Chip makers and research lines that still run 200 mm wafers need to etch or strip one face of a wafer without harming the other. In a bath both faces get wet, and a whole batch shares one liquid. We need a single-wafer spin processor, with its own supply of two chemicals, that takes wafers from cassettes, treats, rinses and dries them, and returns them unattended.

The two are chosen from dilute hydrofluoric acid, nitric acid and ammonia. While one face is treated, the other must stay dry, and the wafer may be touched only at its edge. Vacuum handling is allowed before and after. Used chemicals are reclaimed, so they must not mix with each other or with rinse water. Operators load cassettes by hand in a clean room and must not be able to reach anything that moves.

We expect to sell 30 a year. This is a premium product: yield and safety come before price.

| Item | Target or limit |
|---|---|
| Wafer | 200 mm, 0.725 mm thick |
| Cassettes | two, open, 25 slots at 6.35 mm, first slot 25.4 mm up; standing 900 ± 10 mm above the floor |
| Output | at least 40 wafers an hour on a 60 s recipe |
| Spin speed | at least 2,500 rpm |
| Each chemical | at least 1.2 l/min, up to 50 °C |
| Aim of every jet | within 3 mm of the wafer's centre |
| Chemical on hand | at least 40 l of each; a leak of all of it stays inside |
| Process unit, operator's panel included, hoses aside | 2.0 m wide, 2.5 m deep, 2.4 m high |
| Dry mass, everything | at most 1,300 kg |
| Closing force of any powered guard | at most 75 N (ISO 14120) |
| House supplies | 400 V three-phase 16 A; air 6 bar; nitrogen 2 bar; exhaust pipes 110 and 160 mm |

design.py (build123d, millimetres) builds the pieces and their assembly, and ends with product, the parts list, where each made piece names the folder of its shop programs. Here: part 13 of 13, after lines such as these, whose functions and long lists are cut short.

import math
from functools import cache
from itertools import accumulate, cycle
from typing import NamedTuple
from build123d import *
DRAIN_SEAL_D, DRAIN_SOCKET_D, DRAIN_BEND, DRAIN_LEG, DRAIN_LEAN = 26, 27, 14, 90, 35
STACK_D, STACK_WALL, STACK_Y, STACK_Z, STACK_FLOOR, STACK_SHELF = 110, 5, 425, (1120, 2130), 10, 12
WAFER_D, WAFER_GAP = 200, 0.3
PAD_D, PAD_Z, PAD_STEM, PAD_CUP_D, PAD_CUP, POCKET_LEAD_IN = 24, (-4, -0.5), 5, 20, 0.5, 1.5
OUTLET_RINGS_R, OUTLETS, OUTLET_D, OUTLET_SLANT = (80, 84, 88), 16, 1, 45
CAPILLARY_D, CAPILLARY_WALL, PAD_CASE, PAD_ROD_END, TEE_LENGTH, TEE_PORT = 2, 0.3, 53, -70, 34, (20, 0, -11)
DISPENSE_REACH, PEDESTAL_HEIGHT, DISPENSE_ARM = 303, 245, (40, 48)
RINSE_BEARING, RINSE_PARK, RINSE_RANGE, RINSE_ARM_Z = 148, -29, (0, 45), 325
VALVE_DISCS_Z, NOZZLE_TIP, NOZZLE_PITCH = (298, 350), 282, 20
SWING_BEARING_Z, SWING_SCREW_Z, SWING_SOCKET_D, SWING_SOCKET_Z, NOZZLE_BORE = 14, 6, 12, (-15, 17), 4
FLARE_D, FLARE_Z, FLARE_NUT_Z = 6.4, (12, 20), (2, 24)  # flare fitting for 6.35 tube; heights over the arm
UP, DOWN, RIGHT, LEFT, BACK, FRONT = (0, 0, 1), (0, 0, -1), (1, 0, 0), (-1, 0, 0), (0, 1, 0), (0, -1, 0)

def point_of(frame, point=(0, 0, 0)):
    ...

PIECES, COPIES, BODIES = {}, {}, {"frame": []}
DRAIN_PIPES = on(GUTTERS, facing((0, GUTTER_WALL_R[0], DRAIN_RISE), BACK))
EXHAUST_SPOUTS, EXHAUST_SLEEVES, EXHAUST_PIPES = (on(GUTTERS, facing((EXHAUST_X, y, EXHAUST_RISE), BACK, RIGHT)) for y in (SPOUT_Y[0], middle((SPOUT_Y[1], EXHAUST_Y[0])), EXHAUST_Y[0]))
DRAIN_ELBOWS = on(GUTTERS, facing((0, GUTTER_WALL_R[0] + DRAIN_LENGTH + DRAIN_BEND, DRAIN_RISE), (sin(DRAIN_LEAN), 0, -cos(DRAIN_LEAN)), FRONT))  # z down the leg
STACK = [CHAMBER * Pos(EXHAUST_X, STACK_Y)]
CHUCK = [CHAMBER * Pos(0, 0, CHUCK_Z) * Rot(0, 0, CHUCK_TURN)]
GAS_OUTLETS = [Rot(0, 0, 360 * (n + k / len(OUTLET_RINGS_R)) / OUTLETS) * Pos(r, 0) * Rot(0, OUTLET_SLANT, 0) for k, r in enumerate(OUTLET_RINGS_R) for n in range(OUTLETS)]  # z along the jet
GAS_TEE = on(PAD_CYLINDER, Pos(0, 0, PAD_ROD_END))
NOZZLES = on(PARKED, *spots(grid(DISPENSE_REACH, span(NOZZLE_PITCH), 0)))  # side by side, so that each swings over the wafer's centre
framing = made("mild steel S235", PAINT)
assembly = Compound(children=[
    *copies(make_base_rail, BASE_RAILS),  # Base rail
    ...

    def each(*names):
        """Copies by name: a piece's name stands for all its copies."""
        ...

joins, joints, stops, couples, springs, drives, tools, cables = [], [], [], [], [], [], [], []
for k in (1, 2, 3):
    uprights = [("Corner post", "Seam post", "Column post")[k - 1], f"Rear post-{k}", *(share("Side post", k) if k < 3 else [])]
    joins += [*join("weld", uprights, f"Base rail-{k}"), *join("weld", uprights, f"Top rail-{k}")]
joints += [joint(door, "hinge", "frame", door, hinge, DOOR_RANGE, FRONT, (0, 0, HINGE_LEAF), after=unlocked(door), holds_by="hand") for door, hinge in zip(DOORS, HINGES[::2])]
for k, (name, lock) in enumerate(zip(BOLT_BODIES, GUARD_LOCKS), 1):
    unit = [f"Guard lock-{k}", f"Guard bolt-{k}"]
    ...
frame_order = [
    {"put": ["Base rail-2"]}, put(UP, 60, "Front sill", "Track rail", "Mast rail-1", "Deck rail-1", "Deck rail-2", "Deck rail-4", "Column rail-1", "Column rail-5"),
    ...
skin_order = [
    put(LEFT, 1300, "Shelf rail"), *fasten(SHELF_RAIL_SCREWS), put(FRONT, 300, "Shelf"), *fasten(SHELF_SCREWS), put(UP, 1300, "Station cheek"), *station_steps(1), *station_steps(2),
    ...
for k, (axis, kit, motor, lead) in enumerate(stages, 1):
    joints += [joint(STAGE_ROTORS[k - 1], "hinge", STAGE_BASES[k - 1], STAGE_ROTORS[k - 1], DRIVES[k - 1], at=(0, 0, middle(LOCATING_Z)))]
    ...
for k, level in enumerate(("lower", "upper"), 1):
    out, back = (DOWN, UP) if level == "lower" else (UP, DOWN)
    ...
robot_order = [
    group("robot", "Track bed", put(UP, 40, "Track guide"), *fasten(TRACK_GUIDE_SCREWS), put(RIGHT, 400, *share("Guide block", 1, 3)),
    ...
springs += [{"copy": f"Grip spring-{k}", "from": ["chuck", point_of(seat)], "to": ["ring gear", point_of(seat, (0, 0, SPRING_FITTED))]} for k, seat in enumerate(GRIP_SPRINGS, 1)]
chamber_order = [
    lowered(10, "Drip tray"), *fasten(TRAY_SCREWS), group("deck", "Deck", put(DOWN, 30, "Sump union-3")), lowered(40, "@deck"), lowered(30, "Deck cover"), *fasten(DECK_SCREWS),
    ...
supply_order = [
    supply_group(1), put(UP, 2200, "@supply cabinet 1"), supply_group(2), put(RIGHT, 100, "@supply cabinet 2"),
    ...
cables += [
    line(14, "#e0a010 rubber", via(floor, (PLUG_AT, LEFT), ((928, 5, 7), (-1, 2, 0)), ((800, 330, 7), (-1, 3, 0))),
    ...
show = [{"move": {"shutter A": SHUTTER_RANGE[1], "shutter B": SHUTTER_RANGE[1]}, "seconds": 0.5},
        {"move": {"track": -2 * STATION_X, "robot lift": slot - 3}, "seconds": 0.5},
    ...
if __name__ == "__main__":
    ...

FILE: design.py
    product = {
        "name": "Single-wafer wet spin processor with two chemical supply cabinets",
        "yearly": 30,
        "pieces": PIECES,
        "bodies": BODIES,
        "joins": joins,
        "joints": joints,
        "stops": stops,
        "couples": couples,
        "springs": springs,
        "drives": drives,
        "tools": tools,
        # All stand on levelling feet; their floor anchors are the building's
        "carries": [*[{"on": [plate], "newtons": 30} for plate in each("Station plate")], *[{"on": [plate], "newtons": 300} for plate in each("Bay floor")]],  # a full cassette, a 20 l canister
        "cables": cables,
        "order": [*frame_order, *robot_order, *chamber_order, *skin_order, *supply_order],
        "show": show,
        "spec": {"grams": 1_050_000,
                 "wafer": WAFER_D, "rpm": 3000, "volts": 400, "watts": 6000, "bar": 6, "range_c": [20, 60], "meets": ["HF", "HNO3", "NH4OH"],
                 "hot": {heater: 80 for heater in each("Heater")},  # the thermostat's limit
                 "wetted": each("Collector floor", "Drum", "Gutter", "Collector lid", "Parking cup", "Drain pipe", "Chuck body", "Chuck top", "Edge ring", "Grip pin",
                                "Media nozzle", "Rinse nozzle", "Tank shell", "Tank bottom", "Tank lid"),
                 "flows": [{"of": "nitrogen", "bar": 2, "in": point_of(GAS_TEE[0] * Pos(*TEE_PORT), (-2, 0, 0)), "out": point_of(CHUCK[0] * GAS_OUTLETS[0], (0, 0, -1.5)), "bore": OUTLET_D},
                           {"of": "air", "bar": 0, "in": point_of(CHUCK[0], (0, 0, PAD_Z[0])), "out": point_of(GAS_TEE[0], (0, 0, 2 - TEE_LENGTH)), "bore": 1},  # the pad's suction
                           {"of": "water", "bar": 2, "in": point_of(NOZZLES[0], (0, 0, RINSE_ARM_Z + DISPENSE_ARM[1] + FLARE_Z[1] - 2)), "out": point_of(NOZZLES[0], (0, 0, NOZZLE_TIP + 2)), "bore": NOZZLE_BORE},
                           {"of": "water", "bar": 0, "in": point_of(DRAIN_PIPES[2], (0, 0, 2)), "out": point_of(DRAIN_ELBOWS[2], (0, 0, DRAIN_LEG - 2)), "bore": 9},
                           {"of": "air", "bar": 0, "in": point_of(EXHAUST_PIPES[0], (0, 0, 2)), "out": point_of(STACK[0], (0, 0, STACK_Z[1] - 2)), "bore": 20}],
                 "mates": [["Chuck top-1", "wafer chuck 200", point_of(CHUCK[0]), UP], ["Edge ring-1", "wafer pocket 200", point_of(CHUCK[0]), UP]]},
    }
